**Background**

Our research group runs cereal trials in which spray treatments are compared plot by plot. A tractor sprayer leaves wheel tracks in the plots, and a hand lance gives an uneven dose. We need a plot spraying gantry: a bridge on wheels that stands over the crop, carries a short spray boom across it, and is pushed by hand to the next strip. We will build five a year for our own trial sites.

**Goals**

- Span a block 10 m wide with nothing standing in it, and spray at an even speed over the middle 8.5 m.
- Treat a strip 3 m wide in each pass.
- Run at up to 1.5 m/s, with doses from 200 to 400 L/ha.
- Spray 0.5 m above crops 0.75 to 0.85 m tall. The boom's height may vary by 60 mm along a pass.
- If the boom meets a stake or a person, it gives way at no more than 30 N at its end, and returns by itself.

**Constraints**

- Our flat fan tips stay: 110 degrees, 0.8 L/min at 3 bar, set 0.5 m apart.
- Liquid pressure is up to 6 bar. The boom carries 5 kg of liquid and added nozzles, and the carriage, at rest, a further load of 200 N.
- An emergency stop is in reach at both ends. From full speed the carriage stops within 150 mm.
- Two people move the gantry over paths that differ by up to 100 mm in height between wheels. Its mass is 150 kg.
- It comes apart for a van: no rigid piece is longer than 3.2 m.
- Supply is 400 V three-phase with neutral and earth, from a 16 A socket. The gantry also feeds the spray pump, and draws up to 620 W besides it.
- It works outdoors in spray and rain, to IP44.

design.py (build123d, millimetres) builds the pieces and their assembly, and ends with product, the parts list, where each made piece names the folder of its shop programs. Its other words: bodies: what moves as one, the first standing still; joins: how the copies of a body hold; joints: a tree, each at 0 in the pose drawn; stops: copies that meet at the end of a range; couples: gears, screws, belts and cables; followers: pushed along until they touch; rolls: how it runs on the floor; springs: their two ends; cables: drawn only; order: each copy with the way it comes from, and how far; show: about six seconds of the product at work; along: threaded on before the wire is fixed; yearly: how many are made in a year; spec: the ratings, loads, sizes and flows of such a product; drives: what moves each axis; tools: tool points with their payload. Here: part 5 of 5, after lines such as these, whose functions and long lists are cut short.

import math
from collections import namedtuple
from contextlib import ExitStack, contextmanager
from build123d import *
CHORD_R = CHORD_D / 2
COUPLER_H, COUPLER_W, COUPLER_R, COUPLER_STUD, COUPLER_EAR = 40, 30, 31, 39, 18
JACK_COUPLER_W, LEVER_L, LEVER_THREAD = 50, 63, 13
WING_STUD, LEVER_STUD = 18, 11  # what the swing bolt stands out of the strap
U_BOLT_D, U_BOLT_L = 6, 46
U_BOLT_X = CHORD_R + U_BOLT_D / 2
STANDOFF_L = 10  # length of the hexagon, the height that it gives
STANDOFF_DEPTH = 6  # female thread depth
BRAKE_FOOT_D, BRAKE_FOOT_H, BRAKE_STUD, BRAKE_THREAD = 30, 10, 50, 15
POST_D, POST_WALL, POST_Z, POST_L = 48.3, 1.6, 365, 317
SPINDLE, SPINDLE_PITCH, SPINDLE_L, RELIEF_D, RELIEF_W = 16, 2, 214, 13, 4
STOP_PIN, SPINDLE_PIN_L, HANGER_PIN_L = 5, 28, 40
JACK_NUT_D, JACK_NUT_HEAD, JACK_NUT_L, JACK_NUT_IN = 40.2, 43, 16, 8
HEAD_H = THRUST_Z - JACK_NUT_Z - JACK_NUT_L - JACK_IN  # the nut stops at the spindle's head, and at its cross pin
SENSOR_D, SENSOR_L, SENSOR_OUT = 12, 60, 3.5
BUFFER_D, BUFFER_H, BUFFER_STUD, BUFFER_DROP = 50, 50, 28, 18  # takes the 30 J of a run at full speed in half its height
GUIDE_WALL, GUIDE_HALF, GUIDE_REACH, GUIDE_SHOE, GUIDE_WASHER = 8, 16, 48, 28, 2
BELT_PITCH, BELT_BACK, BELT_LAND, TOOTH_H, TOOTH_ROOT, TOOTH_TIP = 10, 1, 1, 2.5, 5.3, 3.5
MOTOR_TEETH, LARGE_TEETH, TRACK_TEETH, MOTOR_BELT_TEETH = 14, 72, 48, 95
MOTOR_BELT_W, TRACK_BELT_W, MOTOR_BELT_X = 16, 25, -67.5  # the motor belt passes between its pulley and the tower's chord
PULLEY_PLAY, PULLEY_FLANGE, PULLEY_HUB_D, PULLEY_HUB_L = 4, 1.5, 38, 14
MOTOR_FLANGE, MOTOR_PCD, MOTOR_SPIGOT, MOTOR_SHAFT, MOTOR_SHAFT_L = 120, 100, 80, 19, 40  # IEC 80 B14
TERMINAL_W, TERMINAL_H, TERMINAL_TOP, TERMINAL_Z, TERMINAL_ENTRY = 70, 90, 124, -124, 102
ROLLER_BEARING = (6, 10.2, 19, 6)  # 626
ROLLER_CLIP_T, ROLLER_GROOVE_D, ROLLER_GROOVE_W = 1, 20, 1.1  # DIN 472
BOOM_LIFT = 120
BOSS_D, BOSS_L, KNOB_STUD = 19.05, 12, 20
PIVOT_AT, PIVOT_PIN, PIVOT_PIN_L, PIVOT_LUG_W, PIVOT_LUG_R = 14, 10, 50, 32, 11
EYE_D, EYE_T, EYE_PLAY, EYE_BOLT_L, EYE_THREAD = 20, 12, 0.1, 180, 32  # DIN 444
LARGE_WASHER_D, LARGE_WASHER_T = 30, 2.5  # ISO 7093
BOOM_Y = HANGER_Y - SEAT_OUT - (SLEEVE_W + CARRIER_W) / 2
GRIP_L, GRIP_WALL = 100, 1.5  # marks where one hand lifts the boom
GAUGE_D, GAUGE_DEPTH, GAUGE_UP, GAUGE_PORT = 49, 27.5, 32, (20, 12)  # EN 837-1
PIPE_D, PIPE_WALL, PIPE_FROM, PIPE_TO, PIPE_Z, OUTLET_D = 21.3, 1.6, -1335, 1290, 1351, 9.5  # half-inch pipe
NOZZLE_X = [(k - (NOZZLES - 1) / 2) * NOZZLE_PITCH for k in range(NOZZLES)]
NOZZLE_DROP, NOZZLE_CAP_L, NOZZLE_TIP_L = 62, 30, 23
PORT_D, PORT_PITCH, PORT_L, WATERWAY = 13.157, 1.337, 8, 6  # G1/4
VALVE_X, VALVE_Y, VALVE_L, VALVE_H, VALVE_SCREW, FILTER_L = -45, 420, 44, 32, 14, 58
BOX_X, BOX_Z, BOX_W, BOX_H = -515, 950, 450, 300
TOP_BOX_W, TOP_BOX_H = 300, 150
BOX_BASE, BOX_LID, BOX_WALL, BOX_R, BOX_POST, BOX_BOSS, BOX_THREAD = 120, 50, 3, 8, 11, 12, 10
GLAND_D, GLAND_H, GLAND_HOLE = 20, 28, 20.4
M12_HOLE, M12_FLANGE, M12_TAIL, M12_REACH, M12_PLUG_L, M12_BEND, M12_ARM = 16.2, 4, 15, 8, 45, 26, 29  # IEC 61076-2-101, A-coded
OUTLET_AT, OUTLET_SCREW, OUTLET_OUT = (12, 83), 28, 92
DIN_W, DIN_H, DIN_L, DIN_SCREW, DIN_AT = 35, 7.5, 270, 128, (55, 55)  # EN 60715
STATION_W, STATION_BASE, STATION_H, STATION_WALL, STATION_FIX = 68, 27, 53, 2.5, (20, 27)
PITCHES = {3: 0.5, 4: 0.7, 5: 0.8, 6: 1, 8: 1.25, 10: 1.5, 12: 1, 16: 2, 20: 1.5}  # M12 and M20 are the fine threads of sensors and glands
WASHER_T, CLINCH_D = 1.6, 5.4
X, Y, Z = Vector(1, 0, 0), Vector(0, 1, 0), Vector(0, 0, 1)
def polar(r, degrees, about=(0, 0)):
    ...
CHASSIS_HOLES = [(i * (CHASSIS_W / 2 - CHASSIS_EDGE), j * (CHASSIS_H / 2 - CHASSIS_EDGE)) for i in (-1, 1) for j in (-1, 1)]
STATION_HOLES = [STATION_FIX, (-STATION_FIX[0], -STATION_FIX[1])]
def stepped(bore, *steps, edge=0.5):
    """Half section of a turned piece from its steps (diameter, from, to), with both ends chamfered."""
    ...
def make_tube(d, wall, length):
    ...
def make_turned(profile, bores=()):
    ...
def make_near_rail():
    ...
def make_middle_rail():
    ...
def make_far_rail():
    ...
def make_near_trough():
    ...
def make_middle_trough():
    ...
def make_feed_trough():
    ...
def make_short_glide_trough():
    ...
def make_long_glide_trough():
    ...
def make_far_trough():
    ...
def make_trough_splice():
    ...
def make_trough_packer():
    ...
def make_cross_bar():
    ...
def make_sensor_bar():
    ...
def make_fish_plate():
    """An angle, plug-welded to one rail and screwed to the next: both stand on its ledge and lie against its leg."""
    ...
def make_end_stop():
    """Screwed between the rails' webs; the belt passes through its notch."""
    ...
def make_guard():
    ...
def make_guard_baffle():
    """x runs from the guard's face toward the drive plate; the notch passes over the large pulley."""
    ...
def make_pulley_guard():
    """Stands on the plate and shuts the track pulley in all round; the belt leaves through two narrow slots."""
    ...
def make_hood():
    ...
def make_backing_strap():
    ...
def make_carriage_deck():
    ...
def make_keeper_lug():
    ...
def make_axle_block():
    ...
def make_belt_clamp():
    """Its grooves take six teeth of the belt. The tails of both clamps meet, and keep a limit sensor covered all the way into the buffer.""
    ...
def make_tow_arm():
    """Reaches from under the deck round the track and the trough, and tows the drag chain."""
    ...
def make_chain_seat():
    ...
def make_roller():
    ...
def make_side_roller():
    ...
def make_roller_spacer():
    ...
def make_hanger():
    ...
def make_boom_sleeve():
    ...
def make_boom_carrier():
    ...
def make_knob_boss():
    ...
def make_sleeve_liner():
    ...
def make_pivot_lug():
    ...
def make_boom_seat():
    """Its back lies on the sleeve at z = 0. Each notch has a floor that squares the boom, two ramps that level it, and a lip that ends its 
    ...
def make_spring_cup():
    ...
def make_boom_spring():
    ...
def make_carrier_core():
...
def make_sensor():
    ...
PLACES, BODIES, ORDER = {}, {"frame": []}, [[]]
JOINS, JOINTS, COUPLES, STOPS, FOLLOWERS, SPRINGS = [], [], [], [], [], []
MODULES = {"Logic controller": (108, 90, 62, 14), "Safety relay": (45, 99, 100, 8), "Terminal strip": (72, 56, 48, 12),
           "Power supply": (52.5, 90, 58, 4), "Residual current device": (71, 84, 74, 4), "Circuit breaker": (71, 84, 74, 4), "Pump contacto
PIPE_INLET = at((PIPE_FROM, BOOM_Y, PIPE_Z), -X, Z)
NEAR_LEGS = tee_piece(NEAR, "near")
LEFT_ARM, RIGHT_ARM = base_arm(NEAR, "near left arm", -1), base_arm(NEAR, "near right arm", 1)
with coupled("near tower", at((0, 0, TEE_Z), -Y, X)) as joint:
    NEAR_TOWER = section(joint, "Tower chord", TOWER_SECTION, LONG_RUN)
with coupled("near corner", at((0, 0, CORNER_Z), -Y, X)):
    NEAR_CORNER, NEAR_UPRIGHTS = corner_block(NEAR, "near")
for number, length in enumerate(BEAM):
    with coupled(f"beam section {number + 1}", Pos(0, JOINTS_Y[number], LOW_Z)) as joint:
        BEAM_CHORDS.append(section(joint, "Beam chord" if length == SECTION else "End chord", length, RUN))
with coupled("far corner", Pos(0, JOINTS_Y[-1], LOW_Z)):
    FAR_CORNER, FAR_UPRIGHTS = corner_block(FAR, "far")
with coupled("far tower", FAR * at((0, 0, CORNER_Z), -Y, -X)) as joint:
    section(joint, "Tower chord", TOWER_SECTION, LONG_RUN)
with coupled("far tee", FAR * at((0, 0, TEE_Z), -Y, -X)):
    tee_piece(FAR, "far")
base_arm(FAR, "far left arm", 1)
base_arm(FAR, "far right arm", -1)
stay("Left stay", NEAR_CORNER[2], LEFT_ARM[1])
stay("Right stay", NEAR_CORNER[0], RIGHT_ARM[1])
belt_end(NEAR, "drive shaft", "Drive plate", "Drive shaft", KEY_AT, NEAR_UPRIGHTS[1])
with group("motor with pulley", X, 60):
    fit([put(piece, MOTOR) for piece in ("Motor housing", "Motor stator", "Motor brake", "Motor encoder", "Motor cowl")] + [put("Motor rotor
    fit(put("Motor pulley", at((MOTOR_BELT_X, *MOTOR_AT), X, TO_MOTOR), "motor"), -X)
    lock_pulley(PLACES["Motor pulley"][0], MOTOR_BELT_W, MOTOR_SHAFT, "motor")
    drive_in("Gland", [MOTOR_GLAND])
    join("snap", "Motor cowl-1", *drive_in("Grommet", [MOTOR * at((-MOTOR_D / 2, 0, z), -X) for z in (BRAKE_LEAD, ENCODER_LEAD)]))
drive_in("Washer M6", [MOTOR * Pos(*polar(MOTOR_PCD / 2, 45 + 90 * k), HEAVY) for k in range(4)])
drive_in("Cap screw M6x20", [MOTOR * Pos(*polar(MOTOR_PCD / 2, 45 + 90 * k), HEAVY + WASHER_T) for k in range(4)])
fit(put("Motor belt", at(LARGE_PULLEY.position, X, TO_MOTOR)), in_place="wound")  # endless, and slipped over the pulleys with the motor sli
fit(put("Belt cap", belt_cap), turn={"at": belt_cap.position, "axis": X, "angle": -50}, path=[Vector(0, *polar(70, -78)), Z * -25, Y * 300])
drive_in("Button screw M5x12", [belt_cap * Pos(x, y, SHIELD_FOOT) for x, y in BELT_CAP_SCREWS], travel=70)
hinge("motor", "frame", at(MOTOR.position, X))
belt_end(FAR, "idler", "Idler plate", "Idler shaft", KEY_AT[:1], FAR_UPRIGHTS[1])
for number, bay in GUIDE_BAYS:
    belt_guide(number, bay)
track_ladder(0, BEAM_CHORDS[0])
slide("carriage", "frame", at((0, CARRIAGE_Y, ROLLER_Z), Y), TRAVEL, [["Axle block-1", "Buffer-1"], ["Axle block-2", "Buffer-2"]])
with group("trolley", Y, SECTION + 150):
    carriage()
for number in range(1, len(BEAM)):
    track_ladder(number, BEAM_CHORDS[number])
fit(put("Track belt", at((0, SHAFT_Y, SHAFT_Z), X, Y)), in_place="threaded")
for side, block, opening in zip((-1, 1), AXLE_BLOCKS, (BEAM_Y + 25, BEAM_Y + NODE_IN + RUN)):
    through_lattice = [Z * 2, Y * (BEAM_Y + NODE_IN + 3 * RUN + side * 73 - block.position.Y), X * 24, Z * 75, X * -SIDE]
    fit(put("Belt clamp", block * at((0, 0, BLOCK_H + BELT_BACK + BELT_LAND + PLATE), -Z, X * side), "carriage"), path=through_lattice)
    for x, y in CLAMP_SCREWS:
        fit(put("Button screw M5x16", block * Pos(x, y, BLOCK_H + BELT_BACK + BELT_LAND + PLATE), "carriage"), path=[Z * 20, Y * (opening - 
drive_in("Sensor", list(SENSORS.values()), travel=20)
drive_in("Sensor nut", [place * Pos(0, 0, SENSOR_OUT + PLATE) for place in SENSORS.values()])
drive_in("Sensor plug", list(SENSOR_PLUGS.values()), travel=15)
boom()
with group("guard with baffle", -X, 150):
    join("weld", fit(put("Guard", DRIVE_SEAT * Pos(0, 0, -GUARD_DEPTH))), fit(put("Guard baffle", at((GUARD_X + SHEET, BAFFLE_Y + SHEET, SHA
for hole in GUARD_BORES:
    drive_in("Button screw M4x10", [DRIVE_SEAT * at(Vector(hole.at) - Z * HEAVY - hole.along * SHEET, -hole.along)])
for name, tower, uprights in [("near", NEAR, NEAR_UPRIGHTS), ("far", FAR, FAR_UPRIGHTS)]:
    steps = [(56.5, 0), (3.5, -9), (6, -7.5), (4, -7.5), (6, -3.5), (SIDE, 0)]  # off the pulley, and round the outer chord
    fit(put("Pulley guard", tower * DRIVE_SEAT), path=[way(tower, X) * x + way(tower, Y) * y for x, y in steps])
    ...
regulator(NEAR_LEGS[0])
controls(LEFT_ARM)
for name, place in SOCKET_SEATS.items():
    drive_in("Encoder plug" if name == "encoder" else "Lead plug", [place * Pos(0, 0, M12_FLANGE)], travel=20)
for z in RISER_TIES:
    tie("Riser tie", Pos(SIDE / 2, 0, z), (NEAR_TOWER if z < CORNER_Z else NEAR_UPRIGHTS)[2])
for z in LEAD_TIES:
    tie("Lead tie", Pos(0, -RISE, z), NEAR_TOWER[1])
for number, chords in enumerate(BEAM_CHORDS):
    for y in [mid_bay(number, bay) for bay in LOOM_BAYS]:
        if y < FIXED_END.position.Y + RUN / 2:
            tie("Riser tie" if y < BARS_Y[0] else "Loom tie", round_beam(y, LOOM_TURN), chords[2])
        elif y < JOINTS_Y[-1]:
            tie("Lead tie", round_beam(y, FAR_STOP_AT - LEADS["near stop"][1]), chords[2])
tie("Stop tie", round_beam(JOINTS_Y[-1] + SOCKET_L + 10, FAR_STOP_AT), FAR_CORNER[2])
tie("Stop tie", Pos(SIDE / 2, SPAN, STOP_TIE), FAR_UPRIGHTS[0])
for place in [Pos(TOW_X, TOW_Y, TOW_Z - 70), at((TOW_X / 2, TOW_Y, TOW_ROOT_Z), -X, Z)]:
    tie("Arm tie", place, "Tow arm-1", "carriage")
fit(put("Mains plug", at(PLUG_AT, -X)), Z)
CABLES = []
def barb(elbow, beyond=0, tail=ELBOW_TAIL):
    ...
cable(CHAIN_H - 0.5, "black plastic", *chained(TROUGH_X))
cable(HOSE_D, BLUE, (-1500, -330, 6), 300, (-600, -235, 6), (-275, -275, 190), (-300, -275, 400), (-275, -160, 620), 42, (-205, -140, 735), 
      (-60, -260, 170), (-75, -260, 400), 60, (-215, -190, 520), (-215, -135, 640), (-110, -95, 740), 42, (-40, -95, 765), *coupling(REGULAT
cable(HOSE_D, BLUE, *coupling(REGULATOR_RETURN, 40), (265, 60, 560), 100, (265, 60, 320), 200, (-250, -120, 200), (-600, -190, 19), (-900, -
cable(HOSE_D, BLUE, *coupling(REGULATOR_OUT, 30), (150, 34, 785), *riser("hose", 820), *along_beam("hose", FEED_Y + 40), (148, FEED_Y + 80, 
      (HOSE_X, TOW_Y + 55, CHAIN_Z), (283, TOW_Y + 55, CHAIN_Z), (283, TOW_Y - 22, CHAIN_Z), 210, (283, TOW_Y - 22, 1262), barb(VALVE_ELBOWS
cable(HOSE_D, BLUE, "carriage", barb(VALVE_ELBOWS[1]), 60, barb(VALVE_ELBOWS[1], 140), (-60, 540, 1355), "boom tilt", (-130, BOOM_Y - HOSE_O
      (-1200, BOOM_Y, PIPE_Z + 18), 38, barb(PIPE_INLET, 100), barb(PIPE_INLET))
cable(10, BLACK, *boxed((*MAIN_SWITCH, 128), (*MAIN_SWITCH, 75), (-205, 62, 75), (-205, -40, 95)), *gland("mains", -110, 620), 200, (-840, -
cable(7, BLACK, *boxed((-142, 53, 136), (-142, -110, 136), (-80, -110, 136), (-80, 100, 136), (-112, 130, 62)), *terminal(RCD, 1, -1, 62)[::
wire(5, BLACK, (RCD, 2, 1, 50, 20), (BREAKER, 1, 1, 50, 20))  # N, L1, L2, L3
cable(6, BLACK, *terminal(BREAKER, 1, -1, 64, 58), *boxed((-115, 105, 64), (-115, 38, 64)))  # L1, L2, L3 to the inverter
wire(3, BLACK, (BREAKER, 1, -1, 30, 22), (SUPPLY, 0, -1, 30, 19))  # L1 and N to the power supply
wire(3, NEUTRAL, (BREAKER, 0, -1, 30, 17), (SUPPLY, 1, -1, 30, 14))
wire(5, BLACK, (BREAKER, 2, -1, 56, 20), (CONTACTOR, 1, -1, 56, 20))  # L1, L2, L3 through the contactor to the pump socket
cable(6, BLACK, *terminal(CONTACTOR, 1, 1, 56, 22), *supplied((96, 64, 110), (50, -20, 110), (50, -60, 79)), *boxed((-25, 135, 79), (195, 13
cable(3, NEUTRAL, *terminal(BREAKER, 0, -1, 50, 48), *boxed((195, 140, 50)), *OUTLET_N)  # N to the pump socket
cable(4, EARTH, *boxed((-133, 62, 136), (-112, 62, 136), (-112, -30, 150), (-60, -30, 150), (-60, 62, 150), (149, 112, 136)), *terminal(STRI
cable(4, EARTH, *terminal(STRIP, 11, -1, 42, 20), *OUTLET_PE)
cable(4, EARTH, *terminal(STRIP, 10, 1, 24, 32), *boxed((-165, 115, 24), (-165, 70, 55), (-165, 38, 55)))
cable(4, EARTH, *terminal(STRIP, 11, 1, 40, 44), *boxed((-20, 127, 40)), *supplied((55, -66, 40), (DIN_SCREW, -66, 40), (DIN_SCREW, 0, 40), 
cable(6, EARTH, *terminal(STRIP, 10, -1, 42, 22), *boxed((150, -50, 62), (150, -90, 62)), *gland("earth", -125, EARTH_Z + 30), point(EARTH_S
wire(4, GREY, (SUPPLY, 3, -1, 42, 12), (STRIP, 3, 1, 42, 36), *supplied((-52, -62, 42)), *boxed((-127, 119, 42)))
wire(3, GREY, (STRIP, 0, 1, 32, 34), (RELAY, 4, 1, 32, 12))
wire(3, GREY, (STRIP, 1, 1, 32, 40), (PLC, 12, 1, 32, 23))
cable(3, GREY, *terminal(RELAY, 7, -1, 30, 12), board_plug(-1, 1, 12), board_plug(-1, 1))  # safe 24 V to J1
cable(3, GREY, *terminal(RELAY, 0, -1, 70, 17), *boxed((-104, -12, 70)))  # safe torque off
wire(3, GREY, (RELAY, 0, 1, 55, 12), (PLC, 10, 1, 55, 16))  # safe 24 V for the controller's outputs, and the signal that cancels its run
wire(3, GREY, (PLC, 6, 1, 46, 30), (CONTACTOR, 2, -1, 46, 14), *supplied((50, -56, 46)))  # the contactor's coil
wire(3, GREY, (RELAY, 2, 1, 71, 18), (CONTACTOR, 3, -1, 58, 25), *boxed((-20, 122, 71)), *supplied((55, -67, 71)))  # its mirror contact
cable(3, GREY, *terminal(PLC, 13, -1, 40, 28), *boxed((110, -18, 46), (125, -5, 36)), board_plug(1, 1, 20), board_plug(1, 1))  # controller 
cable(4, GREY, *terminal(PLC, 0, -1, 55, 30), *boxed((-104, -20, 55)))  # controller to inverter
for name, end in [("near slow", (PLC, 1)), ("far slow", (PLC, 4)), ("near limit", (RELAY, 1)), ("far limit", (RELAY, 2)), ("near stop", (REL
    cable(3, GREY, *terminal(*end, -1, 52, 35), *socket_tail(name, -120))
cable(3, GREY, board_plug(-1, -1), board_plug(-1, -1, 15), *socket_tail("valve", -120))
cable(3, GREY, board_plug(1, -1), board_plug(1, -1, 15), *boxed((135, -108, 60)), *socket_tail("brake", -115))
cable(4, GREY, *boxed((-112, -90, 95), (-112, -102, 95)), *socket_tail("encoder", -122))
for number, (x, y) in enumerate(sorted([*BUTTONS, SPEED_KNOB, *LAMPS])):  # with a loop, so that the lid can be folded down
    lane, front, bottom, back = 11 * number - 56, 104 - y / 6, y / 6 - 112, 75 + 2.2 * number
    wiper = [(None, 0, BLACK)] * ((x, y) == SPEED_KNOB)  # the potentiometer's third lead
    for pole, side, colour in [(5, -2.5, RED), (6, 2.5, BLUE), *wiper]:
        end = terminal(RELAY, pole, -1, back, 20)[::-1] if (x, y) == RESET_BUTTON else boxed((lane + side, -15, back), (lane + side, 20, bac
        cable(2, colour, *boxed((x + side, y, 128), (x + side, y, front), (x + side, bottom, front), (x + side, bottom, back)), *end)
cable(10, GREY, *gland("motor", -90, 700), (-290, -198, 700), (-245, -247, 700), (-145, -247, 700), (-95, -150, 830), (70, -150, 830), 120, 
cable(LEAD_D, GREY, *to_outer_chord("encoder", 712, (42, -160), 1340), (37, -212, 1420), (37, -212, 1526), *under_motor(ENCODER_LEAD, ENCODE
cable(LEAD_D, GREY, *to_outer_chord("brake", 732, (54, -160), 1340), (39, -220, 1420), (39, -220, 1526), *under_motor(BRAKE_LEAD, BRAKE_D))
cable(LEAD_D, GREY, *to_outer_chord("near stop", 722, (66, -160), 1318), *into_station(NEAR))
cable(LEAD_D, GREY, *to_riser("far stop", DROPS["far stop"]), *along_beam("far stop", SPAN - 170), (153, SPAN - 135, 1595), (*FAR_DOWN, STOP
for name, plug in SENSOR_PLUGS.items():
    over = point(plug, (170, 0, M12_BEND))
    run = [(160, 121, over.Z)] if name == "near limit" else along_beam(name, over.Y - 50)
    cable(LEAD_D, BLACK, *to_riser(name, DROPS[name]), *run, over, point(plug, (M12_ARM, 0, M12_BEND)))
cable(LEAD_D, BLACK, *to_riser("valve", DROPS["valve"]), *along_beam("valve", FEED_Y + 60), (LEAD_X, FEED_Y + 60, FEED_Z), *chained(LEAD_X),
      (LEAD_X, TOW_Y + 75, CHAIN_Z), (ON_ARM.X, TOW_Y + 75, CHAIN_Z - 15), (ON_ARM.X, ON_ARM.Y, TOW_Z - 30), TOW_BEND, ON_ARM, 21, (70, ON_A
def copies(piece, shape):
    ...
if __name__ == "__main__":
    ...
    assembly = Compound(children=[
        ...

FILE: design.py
        *copies("Washer M10", make_tube(20, 4.75, GUIDE_WASHER)),  # Washer M10
        *copies("Near rail", make_near_rail()),  # Near rail
        *copies("Cross bar", make_cross_bar()),  # Cross bar
        *copies("Sensor bar", make_sensor_bar()),  # Sensor bar
        *copies("Near trough", make_near_trough()),  # Near trough
        *copies("Fish plate", make_fish_plate()),  # Fish plate
        *copies("End stop", make_end_stop()),  # End stop
        *copies("Buffer", make_buffer()),  # Buffer
        *copies("Button screw M6x16", make_button_screw(6, 16)),  # Button screw M6x16
        *copies("U-bolt", make_u_bolt()),  # U-bolt
        *copies("U-bolt saddle", make_u_bolt_saddle()),  # U-bolt saddle
        *copies("Lock nut M6", make_nut(6, 10, 5.2, 1.8)),  # Lock nut M6
        *copies("Carriage deck", make_carriage_deck()),  # Carriage deck
        *copies("Hanger", make_hanger()),  # Hanger
        *copies("Axle block", make_axle_block()),  # Axle block
        *copies("Roller spacer", make_roller_spacer()),  # Roller spacer
        *copies("Roller", make_roller()),  # Roller
        *copies("Side roller", make_side_roller()),  # Side roller
        *copies("Keeper lug", make_keeper_lug()),  # Keeper lug
        *copies("Roller bearing inner ring", make_inner_ring(ROLLER_BEARING)),  # Roller bearing inner ring
        *copies("Roller bearing outer ring", make_outer_ring(ROLLER_BEARING)),  # Roller bearing outer ring
        *copies("Roller circlip", make_circlip(ROLLER_GROOVE_D, ROLLER_CLIP_T, 2.2, 3.8)),  # Roller circlip
        *copies("Cap screw M6x25", make_cap_screw(6, 25)),  # Cap screw M6x25
        *copies("Cap screw M6x35", make_cap_screw(6, 35, low=True)),  # Cap screw M6x35
        *copies("Cap screw M6x40", make_cap_screw(6, 40, low=True)),  # Cap screw M6x40
        *copies("Tow arm", make_tow_arm()),  # Tow arm
        *copies("Chain seat", make_chain_seat()),  # Chain seat
        *copies("Chain end", make_chain_end()),  # Chain end
        *copies("Button screw M4x14", make_button_screw(4, 14)),  # Button screw M4x14
        *copies("Lock nut M4", make_nut(4, 7, 3.2, 1.8)),  # Lock nut M4
        *copies("Spray valve", make_spray_valve()),  # Spray valve
        *copies("Line filter", make_line_filter()),  # Line filter
        *copies("Hose elbow", make_hose_elbow()),  # Hose elbow
        *copies("Middle rail", make_middle_rail()),  # Middle rail
        *copies("Middle trough", make_middle_trough()),  # Middle trough
        *copies("Feed trough", make_feed_trough()),  # Feed trough
        *copies("Short glide trough", make_short_glide_trough()),  # Short glide trough
        *copies("Long glide trough", make_long_glide_trough()),  # Long glide trough
        *copies("Trough splice", make_trough_splice()),  # Trough splice
        *copies("Trough packer", make_trough_packer()),  # Trough packer
        *copies("Lock nut M5", make_nut(5, 8, 4.7, 1.5)),  # Lock nut M5
        *copies("Grommet", make_grommet()),  # Grommet
        *copies("Button screw M4x10", make_button_screw(4, 10)),  # Button screw M4x10
        *copies("Far rail", make_far_rail()),  # Far rail
        *copies("Far trough", make_far_trough()),  # Far trough
        *copies("Track belt", make_track_belt()),  # Track belt
        *copies("Belt clamp", make_belt_clamp()),  # Belt clamp
        *copies("Button screw M5x16", make_button_screw(5, 16)),  # Button screw M5x16
        *copies("Sensor", make_sensor()),  # Sensor
        *copies("Sensor nut", make_nut(SENSOR_D, 18, 6)),  # Sensor nut
        *copies("Sensor plug", make_sensor_plug()),  # Sensor plug
        *copies("Boom sleeve", make_boom_sleeve()),  # Boom sleeve
        *copies("Sleeve liner", make_sleeve_liner()),  # Sleeve liner
        *copies("Pivot lug", make_pivot_lug()),  # Pivot lug
        *copies("Boom seat", make_boom_seat()),  # Boom seat
        *copies("Eye bolt", make_eye_bolt()),  # Eye bolt
        *copies("Pivot pin", make_turned(stepped(0, (PIVOT_PIN, 0, PIVOT_PIN_L), edge=1))),  # Pivot pin
        *copies("Knob boss", make_knob_boss()),  # Knob boss
        *copies("Star knob", make_star_knob()),  # Star knob
        *copies("Hanger pin", make_spring_pin(STOP_PIN, HANGER_PIN_L)),  # Hanger pin
        *copies("Boom carrier", make_boom_carrier()),  # Boom carrier
        *copies("Carrier core", make_carrier_core()),  # Carrier core
        *copies("Spray pipe", make_spray_pipe()),  # Spray pipe
        *copies("Nozzle body", make_nozzle_body()),  # Nozzle body
        *copies("Nozzle cap", make_nozzle_cap()),  # Nozzle cap
        *copies("Nozzle tip", make_nozzle_tip()),  # Nozzle tip
        *copies("Pipe holder", make_pipe_holder()),  # Pipe holder
        *copies("Pipe elbow", make_pipe_elbow()),  # Pipe elbow
        *copies("Pipe cap", make_pipe_cap()),  # Pipe cap
        *copies("Boom gauge", make_boom_gauge()),  # Boom gauge
        *copies("Boom grip", make_tube(PIPE_D + 2 * GRIP_WALL, GRIP_WALL, GRIP_L)),  # Boom grip
        *copies("Cap screw M5x10", make_cap_screw(5, 10)),  # Cap screw M5x10
        *copies("Large washer", make_tube(LARGE_WASHER_D, 9.75, LARGE_WASHER_T)),  # Large washer
        *copies("Spring cup", make_spring_cup()),  # Spring cup
        *copies("Boom spring", make_boom_spring()),  # Boom spring
        *copies("Lock nut M10", make_nut(10, 16, 8.4, 3)),  # Lock nut M10
        *copies("Hose tie", make_hose_tie()),  # Hose tie
        *copies("Guard", make_guard()),  # Guard
        *copies("Guard baffle", make_guard_baffle()),  # Guard baffle
        *copies("Pulley guard", make_pulley_guard()),  # Pulley guard
        *copies("Hood", make_hood()),  # Hood
        *copies("Backing strap", make_backing_strap()),  # Backing strap
        *copies("Tube mount", make_tube_mount()),  # Tube mount
        *copies("Stop station base", make_stop_station_base()),  # Stop station base
        *copies("Button screw M4x12", make_button_screw(4, 12)),  # Button screw M4x12
        *copies("Stop station lid", make_stop_station_lid()),  # Stop station lid
        *copies("Stop button", make_stop_button()),  # Stop button
        *copies("Regulator", make_regulator()),  # Regulator
        *copies("Hose coupling", make_hose_coupling()),  # Hose coupling
        *copies("Box bracket", make_box_bracket()),  # Box bracket
        *copies("Control box", make_control_box()),  # Control box
        *copies("Box gasket", make_box_gasket()),  # Box gasket
        *copies("Supply box", make_supply_box()),  # Supply box
        *copies("Pump socket", make_pump_socket()),  # Pump socket
        *copies("Pump socket cover", make_pump_socket_cover()),  # Pump socket cover
        *copies("Gland nut", make_nut(GLAND_D, 26, 5)),  # Gland nut
        *copies("Mains gland", make_mains_gland()),  # Mains gland
        *copies("Lead socket", make_lead_socket()),  # Lead socket
        *copies("Lead plug", make_lead_plug()),  # Lead plug
        *copies("Encoder socket", make_lead_socket()),  # Encoder socket
        *copies("Encoder plug", make_lead_plug()),  # Encoder plug
        *copies("Socket nut", make_nut(16, 19, 3)),  # Socket nut
        *copies("Sealing washer", make_tube(12, 2.8, WASHER_T)),  # Sealing washer
        *copies("Chassis plate", make_chassis_plate()),  # Chassis plate
        *copies("Clinch nut", make_clinch_nut()),  # Clinch nut
        *copies("DIN rail", make_din_rail()),  # DIN rail
        *copies("Logic controller", make_din_module(*MODULES["Logic controller"])),  # Logic controller
        *copies("Safety relay", make_din_module(*MODULES["Safety relay"])),  # Safety relay
        *copies("Terminal strip", make_din_module(*MODULES["Terminal strip"])),  # Terminal strip
        *copies("Inverter", make_inverter()),  # Inverter
        *copies("Button screw M4x8", make_button_screw(4, 8)),  # Button screw M4x8
        *copies("Standoff", make_standoff()),  # Standoff
        *copies("Driver board", make_driver_board()),  # Driver board
        *copies("Button screw M3x6", make_button_screw(3, 6)),  # Button screw M3x6
        *copies("Power supply", make_din_module(*MODULES["Power supply"])),  # Power supply
        *copies("Circuit breaker", make_din_module(*MODULES["Circuit breaker"])),  # Circuit breaker
        *copies("Pump contactor", make_din_module(*MODULES["Pump contactor"])),  # Pump contactor
        *copies("Residual current device", make_din_module(*MODULES["Residual current device"])),  # Residual current device
        *copies("Supply lid", make_supply_lid()),  # Supply lid
        *copies("Lid screw", make_lid_screw()),  # Lid screw
        *copies("Control lid", make_control_lid()),  # Control lid
        *copies("Push button", make_push_button()),  # Push button
        *copies("Panel nut", make_panel_nut()),  # Panel nut
        *copies("Signal lamp", make_signal_lamp()),  # Signal lamp
        *copies("Speed knob", make_speed_knob()),  # Speed knob
        *copies("Main switch", make_main_switch()),  # Main switch
        *copies("Riser tie", make_riser_tie()),  # Riser tie
        *copies("Lead tie", make_lead_tie()),  # Lead tie
        *copies("Loom tie", make_loom_tie()),  # Loom tie
        *copies("Stop tie", make_stop_tie()),  # Stop tie
        *copies("Arm tie", make_arm_tie()),  # Arm tie
        *copies("Mains plug", make_mains_plug()),  # Mains plug
    ])


def made(material, finish, *names, **words):
    return {name: {"folder": name.lower().replace(" ", "_"), "material": material, "finish": finish, **words} for name in names}


def bought(name, material, finish, grams, *threads, **words):
    return {"bought": name, "material": material, "finish": finish, "grams": grams, "threads": list(threads), **words}


def thread(male, d, start, along, length, pitch=None):
    return {"male": male, "d": d, "pitch": pitch or PITCHES[d], "from": start, "to": Vector(start) + along * length}


def stainless(standard):
    return {"bought": standard, "material": "stainless steel A2", "finish": "stainless steel"}


ALLOY, BARE = "aluminium 6061-T6", "aluminium"
STANDARDS = {"Cap screw": "ISO4762", "Button screw": "ISO7380", "Hex screw": "ISO4017", "Set screw": "ISO4026", "Lock nut": "ISO10511", "Nut": "ISO4032", "Washer": "ISO7089"}
HALF_COUPLER = "half coupler, tube clamp for 48 to 51 mm, M10 base, 100 kg"
JACK_COUPLER = "half coupler 50 wide, tube clamp for 48 to 51 mm, M10 base, 300 kg"
WHEEL = "pneumatic wheel 3.00-4, 260 x 85, bore 20, 150 kg"
THRUST = "thrust ball bearing 51101, 12 x 26 x 9"
BRAKE_MOTOR = "IEC induction motor 80 B14, 0.37 kW, 920 rpm, 400 V, IP65, with 8 N m spring-applied 24 V brake and 1024-line encoder"
NOZZLE = "clamp-on spray nozzle for half-inch pipe, with 0.7 bar check valve, bayonet cap, strainer and 110-02 flat fan tip"
STOP_STATION = "boxed emergency stop button, 2 NC, captive lid screws, one M20 entry"
OUTLET = "wall socket IEC 60309, 16 A 400 V 3P+N+E, IP44"
PANEL_THREAD = thread(True, 22, (0, 0, 0), -Z, 18, 1.5)
SOCKET_THREADS, PLUG_THREAD = [thread(True, 16, (0, 0, 0), -Z, M12_TAIL, 1.5), thread(False, 12, (0, 0, M12_FLANGE), -Z, M12_REACH + 1)], thread(True, 12, (0, 0, 0), -Z, M12_REACH)
TIE = "releasable cable tie 4.8 x {}, weatherproof"

product = {
    "name": "Field plot spraying gantry",
    "yearly": 5,
    "pieces": {
        **made(ALLOY, BARE, "Beam chord", "End chord", "Tower chord", "Tee chord", "Arm chord", "Outer corner chord", "Inner corner chord", "Tee leg", "Rung", "Diagonal", "Short diagonal", "Long diagonal",
               "End plate", "Left stay", "Right stay", "Stay foot", "Cross bar", "Sensor bar", "Fish plate", "End stop", "Trough packer", "Drive plate", "Idler plate", "Tension block", "Bearing housing",
               "Carriage deck", "Axle block", "Keeper lug", "Belt clamp", "Tow arm", "Chain seat", "Hanger", "Boom sleeve", "Boom carrier", "Carrier core", "Knob boss", "Pivot lug", "Pipe holder",
               "Backing strap", "Tube mount", "Chassis plate"),
        **made("aluminium 6063-T6", BARE, "Near rail", "Middle rail", "Far rail", "Near trough", "Middle trough", "Feed trough", "Short glide trough", "Long glide trough", "Far trough", "Trough splice"),
        **made("aluminium 5052-H32", "#e4e8f0 paint", "Guard", "Guard baffle", "Hood"),
        **made("aluminium 5052-H32", BARE, "Box bracket"),
        **made("mild steel S235", "zinc steel", "Jack post", "Post lug", "Jack cap", "Jack ram", "Crank hub", "Crank arm", "Fork crown", "Fork leg", "Brake lug"),
        **made("mild steel S235", "zinc steel", "Jack nut", threads=[thread(False, SPINDLE, (0, 0, 0), Z, JACK_NUT_L)]),
        **made("steel C45", "zinc steel", "Jack spindle", threads=[thread(True, SPINDLE, (0, 0, -SPINDLE_L), Z, SPINDLE_L - HEAD_H - RELIEF_W)]),  # runs in grease
        **made("stainless steel 303", "stainless steel", "Axle", "Roller spacer", "Drive shaft", "Idler shaft"),
        **made("stainless steel 304", "stainless steel", "Spray pipe", "Axle spacer"),
        **made("acetal (POM)", "black plastic", "Roller", "Side roller", "Spring cup"),
        **made("PA12", "dark grey plastic", "Sleeve liner", "Boom seat"),
        **made("spring steel", "black paint", "Boom spring"),
        **made("ASA", "light grey plastic", "Belt guide"),
        **made("PETG", "light grey plastic", "Belt cap", "Pulley guard"),
        **made("foam", "black rubber", "Box gasket"),  # closed-cell EPDM
        **made("FR4", "green", "Driver board"),
        **{name: stainless(f"{STANDARDS[kind]} {size}") for name in PLACES for kind, _, size in [name.rpartition(" ")] if kind in STANDARDS},
        # The rollers' screws have low heads, which pass the fish plates' screws wherever the side rollers are set
        **{f"Cap screw M6x{length}": bought(f"low head socket cap screw DIN 7984 M6x{length}, stainless A2", "stainless steel A2", "stainless steel", grams, thread(True, 6, (0, 0, -length), Z, 18))
           for length, grams in [(35, 9.3), (40, 10.4)]},
        "Sensor nut": stainless("ISO4035 M12x1"),
        "Wing nut": {"bought": "DIN315 M8", "finish": "dark grey paint"},
        "Guide nut": {"bought": "ISO4032 M6", "finish": "zinc steel"},
        "Clinch nut": {"bought": "CLINCH M4"},
        "Sealing washer": {"bought": "NYLON M6"},
        "Shaft bearing inner ring": {"bought": "BEARING 6204"},
        "Shaft bearing outer ring": {"bought": "BEARING 6204"},
        "Roller bearing inner ring": {"bought": "BEARING 626"},
        "Roller bearing outer ring": {"bought": "BEARING 626"},
        "Pivot pin": stainless("ISO2338 10x50"),
        "Socket": bought("weld-in socket for conical truss coupler, 50 mm tube", "aluminium", BARE, 136),
        "Cone": bought("double cone for conical truss coupler, 35 mm", "aluminium", BARE, 106),
        "Truss pin": bought("taper pin for conical truss coupler, 11 x 65, zinc-plated", "steel C45", "zinc steel", 38),
        "R-clip": bought("R-clip 2 mm, for 8 to 10 mm pin, DIN11024, stainless A2", "spring steel", "zinc steel", 2.39),
        "U-bolt": bought("U-bolt tube clamp M6 for 51 mm tube, stainless A2", "stainless steel 304", "stainless steel", 36, *[thread(True, 6, (side * U_BOLT_X, 0, -U_BOLT_L), Z, 20) for side in (-1, 1)]),
        "U-bolt saddle": bought("cast saddle for M6 U-bolt, 51 mm tube", "aluminium", BARE, 18),
        "Coupler saddle": bought(HALF_COUPLER, "aluminium", BARE, 125, thread(False, 10, (0, 0, -COUPLER_H), Z, COUPLER_H - CHORD_R), thread(True, 8, (COUPLER_STUD, 0, COUPLER_EAR - 4), Z, 22)),
        "Coupler strap": bought(HALF_COUPLER, "aluminium", BARE, 55),
        "Jack coupler saddle": bought(JACK_COUPLER, "aluminium", BARE, 205, thread(False, 10, (0, 0, -COUPLER_H), Z, COUPLER_H - POST_D / 2), thread(True, 8, (COUPLER_STUD, 0, COUPLER_EAR - 4), Z, LEVER_STUD + 4)),
        "Jack coupler strap": bought(JACK_COUPLER, "aluminium", BARE, 100),
        "Clamping lever": bought("tapped clamping lever M8, lever 63 mm, zinc", "zinc", "zinc steel", 56.5, thread(False, 8, (0, 0, 0), Z, LEVER_THREAD)),
        "Circlip": bought("bore circlip DIN 472 47 x 1.75, groove 49.5 x 1.85", "stainless spring steel 301", "stainless steel", 6, flexible=True),
        "Roller circlip": bought("bore circlip DIN 472 19 x 1, groove 20 x 1.1", "stainless spring steel 301", "stainless steel", 0.8, flexible=True),
        "Large washer": bought("large washer ISO7093 M10, 30 x 2.5, stainless A2", "stainless steel 304", "stainless steel", 12.2),
        "Eye bolt": bought("swing bolt DIN 444 B M10 x 180, stainless A2", "stainless steel 304", "stainless steel", 127, thread(True, 10, (0, 0, EYE_BOLT_L), -Z, EYE_THREAD)),  # greased
        "Boom grip": bought("rubber grip sleeve 21 x 1.5, 100 long", "rubber EPDM", "black rubber", 13),
        "Key": bought("parallel key DIN6885 A 6 x 6 x 20, stainless", "stainless steel 316", "stainless steel", 5.3),
        "Spring pin": bought("slotted spring pin ISO 8752 4 x 20, heavy duty, 11.24 kN", "spring steel", "zinc steel", 1.2),
        "Spindle pin": bought("slotted spring pin ISO 8752 5 x 28, heavy duty, 17.54 kN", "spring steel", "zinc steel", 2.6),
        "Hanger pin": bought("slotted spring pin ISO 8752 5 x 40, stainless", "stainless spring steel 301", "stainless steel", 3.7),
        "Thrust housing washer": bought(THRUST, "bearing steel 100Cr6", "ground steel", 8.1),
        "Thrust balls": bought(THRUST, "bearing steel 100Cr6", "bright steel", 5.5),
        "Thrust shaft washer": bought(THRUST, "bearing steel 100Cr6", "ground steel", 8.4),
        "Crank knob": bought("taper knob 30 x 34, M8 stud", "PA6", "black plastic", 26, thread(True, 8, (0, 0, 0), -Z, 8)),
        "Star knob": bought("star knob 40, M8x20 stud, DIN 6336", "PA6-GF30", "black plastic", 30, thread(True, 8, (0, 0, 0), -Z, KNOB_STUD)),
        "Brake foot": bought("levelling foot 30, 10 high, M8x50 stainless stud", "PA6", "black plastic", 25, thread(True, 8, (0, 0, BRAKE_STUD), -Z, BRAKE_STUD)),
        "Brake knob": bought("star knob 40, tapped M8, DIN 6336", "PA6-GF30", "black plastic", 24, thread(False, 8, (0, 0, 0), Z, BRAKE_THREAD)),
        "Buffer": bought("rubber buffer 50 x 50, M10 stud", "rubber NR", "black rubber", 160, thread(True, 10, (0, 0, 0), -Z, BUFFER_STUD)),
        "Wheel rim": bought(WHEEL, "mild steel S235", "#a8222e paint", 814),
        "Wheel bearings": bought(WHEEL, "bearing steel", "steel", 242),
        "Wheel tyre": bought(WHEEL, "rubber", "black rubber", 900),
        "Wheel tube": bought(WHEEL, "butyl rubber", "black rubber", 180, flexible=True),
        "Motor housing": bought(BRAKE_MOTOR, "aluminium", "#23458f paint", 2300, *[thread(False, 6, (*polar(MOTOR_PCD / 2, 45 + 90 * k), 0), -Z, 14) for k in range(4)],
                                thread(False, GLAND_D, (TERMINAL_H / 2, TERMINAL_ENTRY, TERMINAL_Z), -X, 8)),
        "Motor stator": bought(BRAKE_MOTOR, "electrical steel", "copper", 3700),
        "Motor rotor": bought(BRAKE_MOTOR, "steel C45", "steel", 2500),
        "Motor brake": bought(BRAKE_MOTOR, "mild steel S235", "zinc steel", 1500),
        "Motor encoder": bought(BRAKE_MOTOR, "aluminium", "black paint", 150),
        "Motor cowl": bought(BRAKE_MOTOR, "PP", "#23458f paint", 220),
        "Motor pulley": bought("timing pulley T10, 14 teeth, 16 mm belt, bore 19, keyway", "aluminium", BARE, 80, thread(False, 5, (0, PULLEY_HUB_D / 2, set_screw_height(MOTOR_BELT_W)), -Y, 6)),
        "Large pulley": bought("timing pulley T10, 72 teeth, 16 mm belt, bore 20, keyway", "aluminium", BARE, 910, thread(False, 5, (0, PULLEY_HUB_D / 2, set_screw_height(MOTOR_BELT_W)), -Y, 6)),
        "Track pulley": bought("timing pulley T10, 48 teeth, 25 mm belt, bore 20, keyway", "aluminium", BARE, 630, thread(False, 5, (0, PULLEY_HUB_D / 2, set_screw_height(TRACK_BELT_W)), -Y, 6)),
        "Motor belt": bought("timing belt T10, 16 wide, endless, 950 long, 95 teeth", "rubber", "black rubber", 74, flexible=True),
        "Track belt": bought("timing belt T10, 25 wide, steel cords, 25 m from the roll", "TPU", "white plastic", 3000, flexible=True),
        "Nozzle body": bought(NOZZLE, "PP-GF30", "black plastic", 55),
        "Nozzle cap": bought(NOZZLE, "acetal (POM)", "#e8b010 plastic", 9),
        "Nozzle tip": bought(NOZZLE, "acetal (POM)", "#e8a010 plastic", 3),
        "Pipe elbow": bought("compression elbow for half-inch pipe, with 8 mm hose tail", "PP", "black plastic", 22),
        "Pipe cap": bought("compression end cap for half-inch pipe, with G1/4 port", "PP", "black plastic", 22, thread(False, PORT_D, (GAUGE_PORT[0], 0, GAUGE_PORT[1]), -X, PORT_L + 2, PORT_PITCH)),
        "Boom gauge": bought("pressure gauge 50, 0 to 6 bar, G1/4 below", "stainless steel 304", "stainless steel", 95, thread(True, PORT_D, (0, 0, 0), -Z, PORT_L, PORT_PITCH)),
        "Hose coupling": bought("quick coupling with shut-off, swivel elbow G1/4, hose 8 mm, with ear clip", "acetal (POM)", "grey plastic", 30, thread(True, PORT_D, (0, 0, 0), -Z, PORT_L, PORT_PITCH)),
        "Hose elbow": bought("hose barb elbow G1/4, hose 8 mm, with ear clip", "brass", "brass", 38, thread(True, PORT_D, (0, 0, 0), -Z, PORT_L, PORT_PITCH)),
        "Hose tie": bought("cable tie 4.8 x 200, weatherproof", "PA6", "black plastic", 1, flexible=True),
        **{name: bought(TIE.format(length), "PA6", "black plastic", length / 200, flexible=True)
           for name, length in [("Riser tie", 300), ("Loom tie", 300), ("Lead tie", 250), ("Stop tie", 250), ("Arm tie", 150)]},
        "Chain end": bought("end bracket for cable carrier 25 x 15, with strain relief comb", "PA6-GF30", "black plastic", 10),
        "Grommet": bought("rubber grommet for a 10 mm hole, bore 6, panel 4", "rubber EPDM", "black rubber", 1),
        "Spray valve": bought("solenoid valve 2/2 for water, G1/4, 24 V DC 8 W, closed at rest", "brass", "black plastic", 340,
                              *[thread(False, PORT_D, (0, side * VALVE_L / 2, 0), Y * -side, PORT_L + 2, PORT_PITCH) for side in (-1, 1)], *[thread(False, 4, (0, side * VALVE_SCREW, VALVE_H / 2), -Z, 8) for side in (-1, 1)]),
        "Line filter": bought("line strainer G1/4, 80 mesh, 10 bar", "PP", "#6b4a2a plastic", 110, thread(True, PORT_D, (0, 0, 0), -Y, PORT_L, PORT_PITCH), thread(False, PORT_D, (0, FILTER_L, 0), -Y, PORT_L + 2, PORT_PITCH)),
        "Regulator": bought("sprayer pressure regulator G1/4, 0.5 to 6 bar, with return port to the tank and gauge", "PA6-GF30", "#3a3028 plastic", 320,
                            *[thread(False, PORT_D, port.at, port.along, port.depth, PORT_PITCH) for port in REGULATOR_PORTS], *[thread(False, 4, (x, y, 0), Z, 10) for x, y in STATION_HOLES]),
        "Control box": bought("polycarbonate enclosure 450 x 300 x 170, IP65, machined to order", "PC", "#c4c6bc plastic", 1150,
                              *[thread(False, 6, (x, y, BOX_BASE), -Z, 14) for x, y in lid_posts(BOX_W, BOX_H)], *[thread(False, 4, (x, y, BOX_BOSS), -Z, BOX_THREAD) for x, y in CHASSIS_HOLES]),
        "Control lid": bought("lid of enclosure 450 x 300, with seal, machined to order", "PC", "#c4c6bc plastic", 760),
        "Supply box": bought("polycarbonate enclosure 300 x 150 x 170, IP65, machined to order", "PC", "#c4c6bc plastic", 620,
                             *[thread(False, 6, (x, y, BOX_BASE), -Z, 14) for x, y in lid_posts(TOP_BOX_W, TOP_BOX_H)], *[thread(False, 4, (side * DIN_SCREW, 0, BOX_BOSS), -Z, BOX_THREAD) for side in (-1, 1)]),
        "Supply lid": bought("lid of enclosure 300 x 150, with seal", "PC", "#c4c6bc plastic", 360),
        "Lid screw": bought("slotted enclosure lid screw M6 x 60", "PA6", "black plastic", 3, thread(True, 6, (0, 0, -BOX_LID - 10), Z, 16)),
        "Gland": bought("cable gland M20 x 1.5, cable 6 to 12 mm, nylon, IP68, with sealing ring", "PA6", "light grey plastic", 10, thread(True, GLAND_D, (0, 0, 0), -Z, 8)),
        "Gland nut": bought("gland locknut M20 x 1.5, nylon", "PA6", "light grey plastic", 2, thread(False, GLAND_D, (0, 0, 0), Z, 5)),
        "Mains gland": bought("cable gland M20 x 1.5 with cord clamp, cable 6 to 12 mm, nylon, IP68", "PA6", "light grey plastic", 20, thread(True, GLAND_D, (0, 0, 0), -Z, 8)),
        "Lead socket": bought("circular connector M12 A, 4 pins, panel, front mount, 4 A", "brass", "nickel", 21, *SOCKET_THREADS),
        "Encoder socket": bought("circular connector M12 A, 8 pins, panel, front mount, screened", "brass", "nickel", 21, *SOCKET_THREADS),
        "Socket nut": bought("locknut M16 x 1.5 for circular connector", "brass", "nickel", 2.8, thread(False, 16, (0, 0, 0), Z, 3, 1.5)),
        "Lead plug": bought("moulded cable plug M12 A, 4 pins, straight, IP67", "TPU", "black plastic", 14, PLUG_THREAD),
        "Encoder plug": bought("moulded cable plug M12 A, 8 pins, straight, screened, IP67", "TPU", "black plastic", 16, PLUG_THREAD),
        "Sensor plug": bought("moulded cable socket M12 A, 4 pins, angled, IP67", "TPU", "black plastic", 15, thread(False, SENSOR_D, (0, 0, 0), Z, M12_REACH)),
        "DIN rail": bought("DIN rail 35 x 7.5, 270 long", "galvanised steel DX51D", "zinc steel", 90),
        "Logic controller": bought("logic controller 24 V DC 3 W, 14 inputs, 8 outputs, with DIN rail clip", "PC", "dark grey plastic", 260),
        "Safety relay": bought("configurable safety relay 24 V DC 3 W, 8 inputs, monitored reset, 3 safe outputs and a signal output, with DIN rail clip", "PC", "#e8c010 plastic", 240),
        "Terminal strip": bought("terminal blocks 2.5 mm2, nine ways and three for earth, with DIN rail clip", "PA6", "grey plastic", 110),

        "Pump contactor": bought("contactor 400 V 9 A AC-3, 3 NO and a mirror contact, coil 24 V DC 4 W with suppressor, with DIN rail clip", "PA6", "white plastic", 240),
        "Power supply": bought("power supply 230 V to 24 V 2.5 A 60 W, with DIN rail clip", "PC", "dark grey plastic", 190),
        "Circuit breaker": bought("circuit breaker C6, 4-pole, 400 V, with DIN rail clip", "PA6", "white plastic", 450),
        "Residual current device": bought("residual current device type B, 25 A 30 mA, 4-pole, with DIN rail clip", "PA6", "white plastic", 400),
        "Inverter": bought("frequency inverter 400 V 0.37 kW 1.3 A, with encoder input and safe torque off", "PC", "dark grey plastic", 850),
        "Standoff": bought("male-female hexagon standoff M3 x 10 + 6, 5.5 across flats, brass", "brass", "brass", 2.23, thread(True, 3, (0, 0, -0.75), -Z, 5.25), thread(False, 3, (0, 0, STANDOFF_L), -Z, STANDOFF_DEPTH)),
        "Push button": bought("compact push button 22 mm, momentary, flush, 1 NO, 24 V", "PA6", "#2c3640 plastic", 20, PANEL_THREAD),
        "Signal lamp": bought("signal lamp 22 mm, LED, 24 V, screw terminals", "PC", "#27503a plastic", 18, PANEL_THREAD),
        "Speed knob": bought("panel potentiometer 22 mm, 10 k, with knob", "PA6", "black plastic", 30, PANEL_THREAD),
        "Main switch": bought("main switch 16 A 400 V, 4-pole, plate 48 x 48, one-hole mount", "PA6", "#30343a plastic", 80, PANEL_THREAD),
        "Panel nut": bought("ring nut M22 x 1.5", "PA6", "grey plastic", 2, thread(False, 22, (0, 0, 0), Z, 5, 1.5)),
        "Pump socket": bought(OUTLET, "PA6", "grey plastic", 190, *[thread(False, 4, (0, side * OUTLET_SCREW, 0), Z, 10) for side in (-1, 1)]),
        "Pump socket cover": bought(OUTLET, "PA6", "#b82848 plastic", 70),
        "Mains plug": bought("industrial plug IEC 60309, 16 A 400 V 3P+N+E, IP44", "PA6", "#b82848 plastic", 170),
        "Stop station base": bought(STOP_STATION, "ABS", "black plastic", 71, thread(False, GLAND_D, (0, -STATION_W / 2, STATION_BASE / 2 + 1), Y, STATION_WALL)),
        "Stop station lid": bought(STOP_STATION, "ABS", "#e8b010 plastic", 54),
        "Stop button": bought(STOP_STATION, "PA6", "#c0281e plastic", 14),
        "Sensor": bought("inductive proximity sensor M12, 24 V, normally closed, 6 mm on all metals, with M12 plug end", "brass", "nickel", 28, thread(True, SENSOR_D, (0, 0, 0), Z, SENSOR_L)),
    },
    "bodies": BODIES,
    # Screws in tapped metal go in with medium thread locker, except those turned by hand, such as the wheel brakes' in their lugs;
    # it also holds the brake knobs on their studs. G1/4 threads go in with sealing tape; neither is listed as a join
    # The U-bolts' lock nuts are drawn to 3 N m above their running torque: 2.5 kN a leg, which goes straight into the saddle.
    "joins": JOINS,
    "joints": JOINTS,
    "stops": STOPS,
    "followers": FOLLOWERS,
    "springs": SPRINGS,
    "couples": COUPLES + [
        {"follows": "drive shaft", "drive": "carriage", "ratio": 360 / (TRACK_TEETH * BELT_PITCH), "between": ["Track pulley-1", "Belt clamp-1"], "belt": "Track belt-1"},
        {"follows": "idler", "drive": "drive shaft", "between": ["Track pulley-2", "Track pulley-1"], "belt": "Track belt-1"},
        {"follows": "motor", "drive": "drive shaft", "ratio": LARGE_TEETH / MOTOR_TEETH, "between": ["Motor pulley-1", "Large pulley-1"], "belt": "Motor belt-1"}],
    # 3.84 N m x 72/14 x 0.95 on a pitch radius of 76.4 mm; 1.5 times that from the inverter; 1.5 m/s at 52 Hz
    "drives": [{"joint": "carriage", "by": ["Motor stator-1", "Motor rotor-1"], "rated": 245, "peak": 365, "speed": 1500, "brake": True}],
    "tools": [{"on": "Spray pipe-1", "at": [0, BOOM_Y, PIPE_Z], "payload_kg": 5}],
    # It is pushed by hand, a person at each end. Each fork has a screw brake for parking, drawn released.
    "rolls": {"along": X, "wheels": [[f"wheel {n}", f"Wheel tyre-{n}"] for n in range(1, 5)]},
    # Rails: 400 V with neutral and earth, 6 A, from the mains plug through main switch, residual current device and breaker
    # to the inverter, the power supply (L1 and N, 230 V) and, through the contactor, the pump socket. 24 V, 2.5 A from the power supply, of which 2 A are drawn.
    # Motor, 1.2 A and 1.8 A peak: inverter, screened 4 x 1.5 mm2. Encoder: inverter's encoder input, screened 8 x 0.14 mm2.
    # Brake, 24 V, 1.05 A: driver board J4, 2 x 0.75 mm2. Spray valve, 0.33 A: driver board J3, 2 x 0.75 mm2 through the drag chain.
    # Pump contactor, 0.17 A: a controller output. Its mirror contact must be shut before the safety relay resets.
    # Four sensors, 10 mA each, 3 x 0.34 mm2, see the belt clamps and their tails 3 mm below; a broken lead reads as tripped. The controller ends each run by the encoder;
    # the two slow-down sensors are its inputs, and the near one is its home. The two limit sensors open the safety relay.
    # A stop button on each tower: two channels each of the safety relay, 4 x 0.75 mm2.
    # The relay opens safe torque off and the 24 V of the driver board and of the controller's outputs: motor, valve and pump stop, and the brake closes.
    # Its signal cancels the run. It closes again only on the reset button, also after a power cut, and a new start is then needed;
    # held down, that button lets the carriage creep back off a limit. The other buttons, the lamps and the speed knob: controller.
    "cables": CABLES,
    "order": ORDER[0],
    "show": [{"move": {"boom": BOOM_LIFT}, "seconds": 0.7}, {"move": {"carriage": 10800}, "seconds": 2.5, "steady": True}, {"move": {"carriage": 0}, "seconds": 1.8},
             {"move": {"boom": 0}, "seconds": 0.5}, {"move": {"roll": 1000}, "seconds": 1.2}],
    "spec": {"grams": 150000, "volts": 400, "watts": 620, "ip": 44,  # motor, inverter and 24 V loads, without the pump
             "loads": [{"on": "Carriage deck-1", "newtons": 200}, {"in": "Spray pipe-1", "bar": 6}],
             "flows": [{"of": "water", "bar": 3, "in": barb(PIPE_INLET, -2), "out": (NOZZLE_X[0], BOOM_Y, PIPE_Z - NOZZLE_DROP - NOZZLE_CAP_L), "bore": 5}]},
}
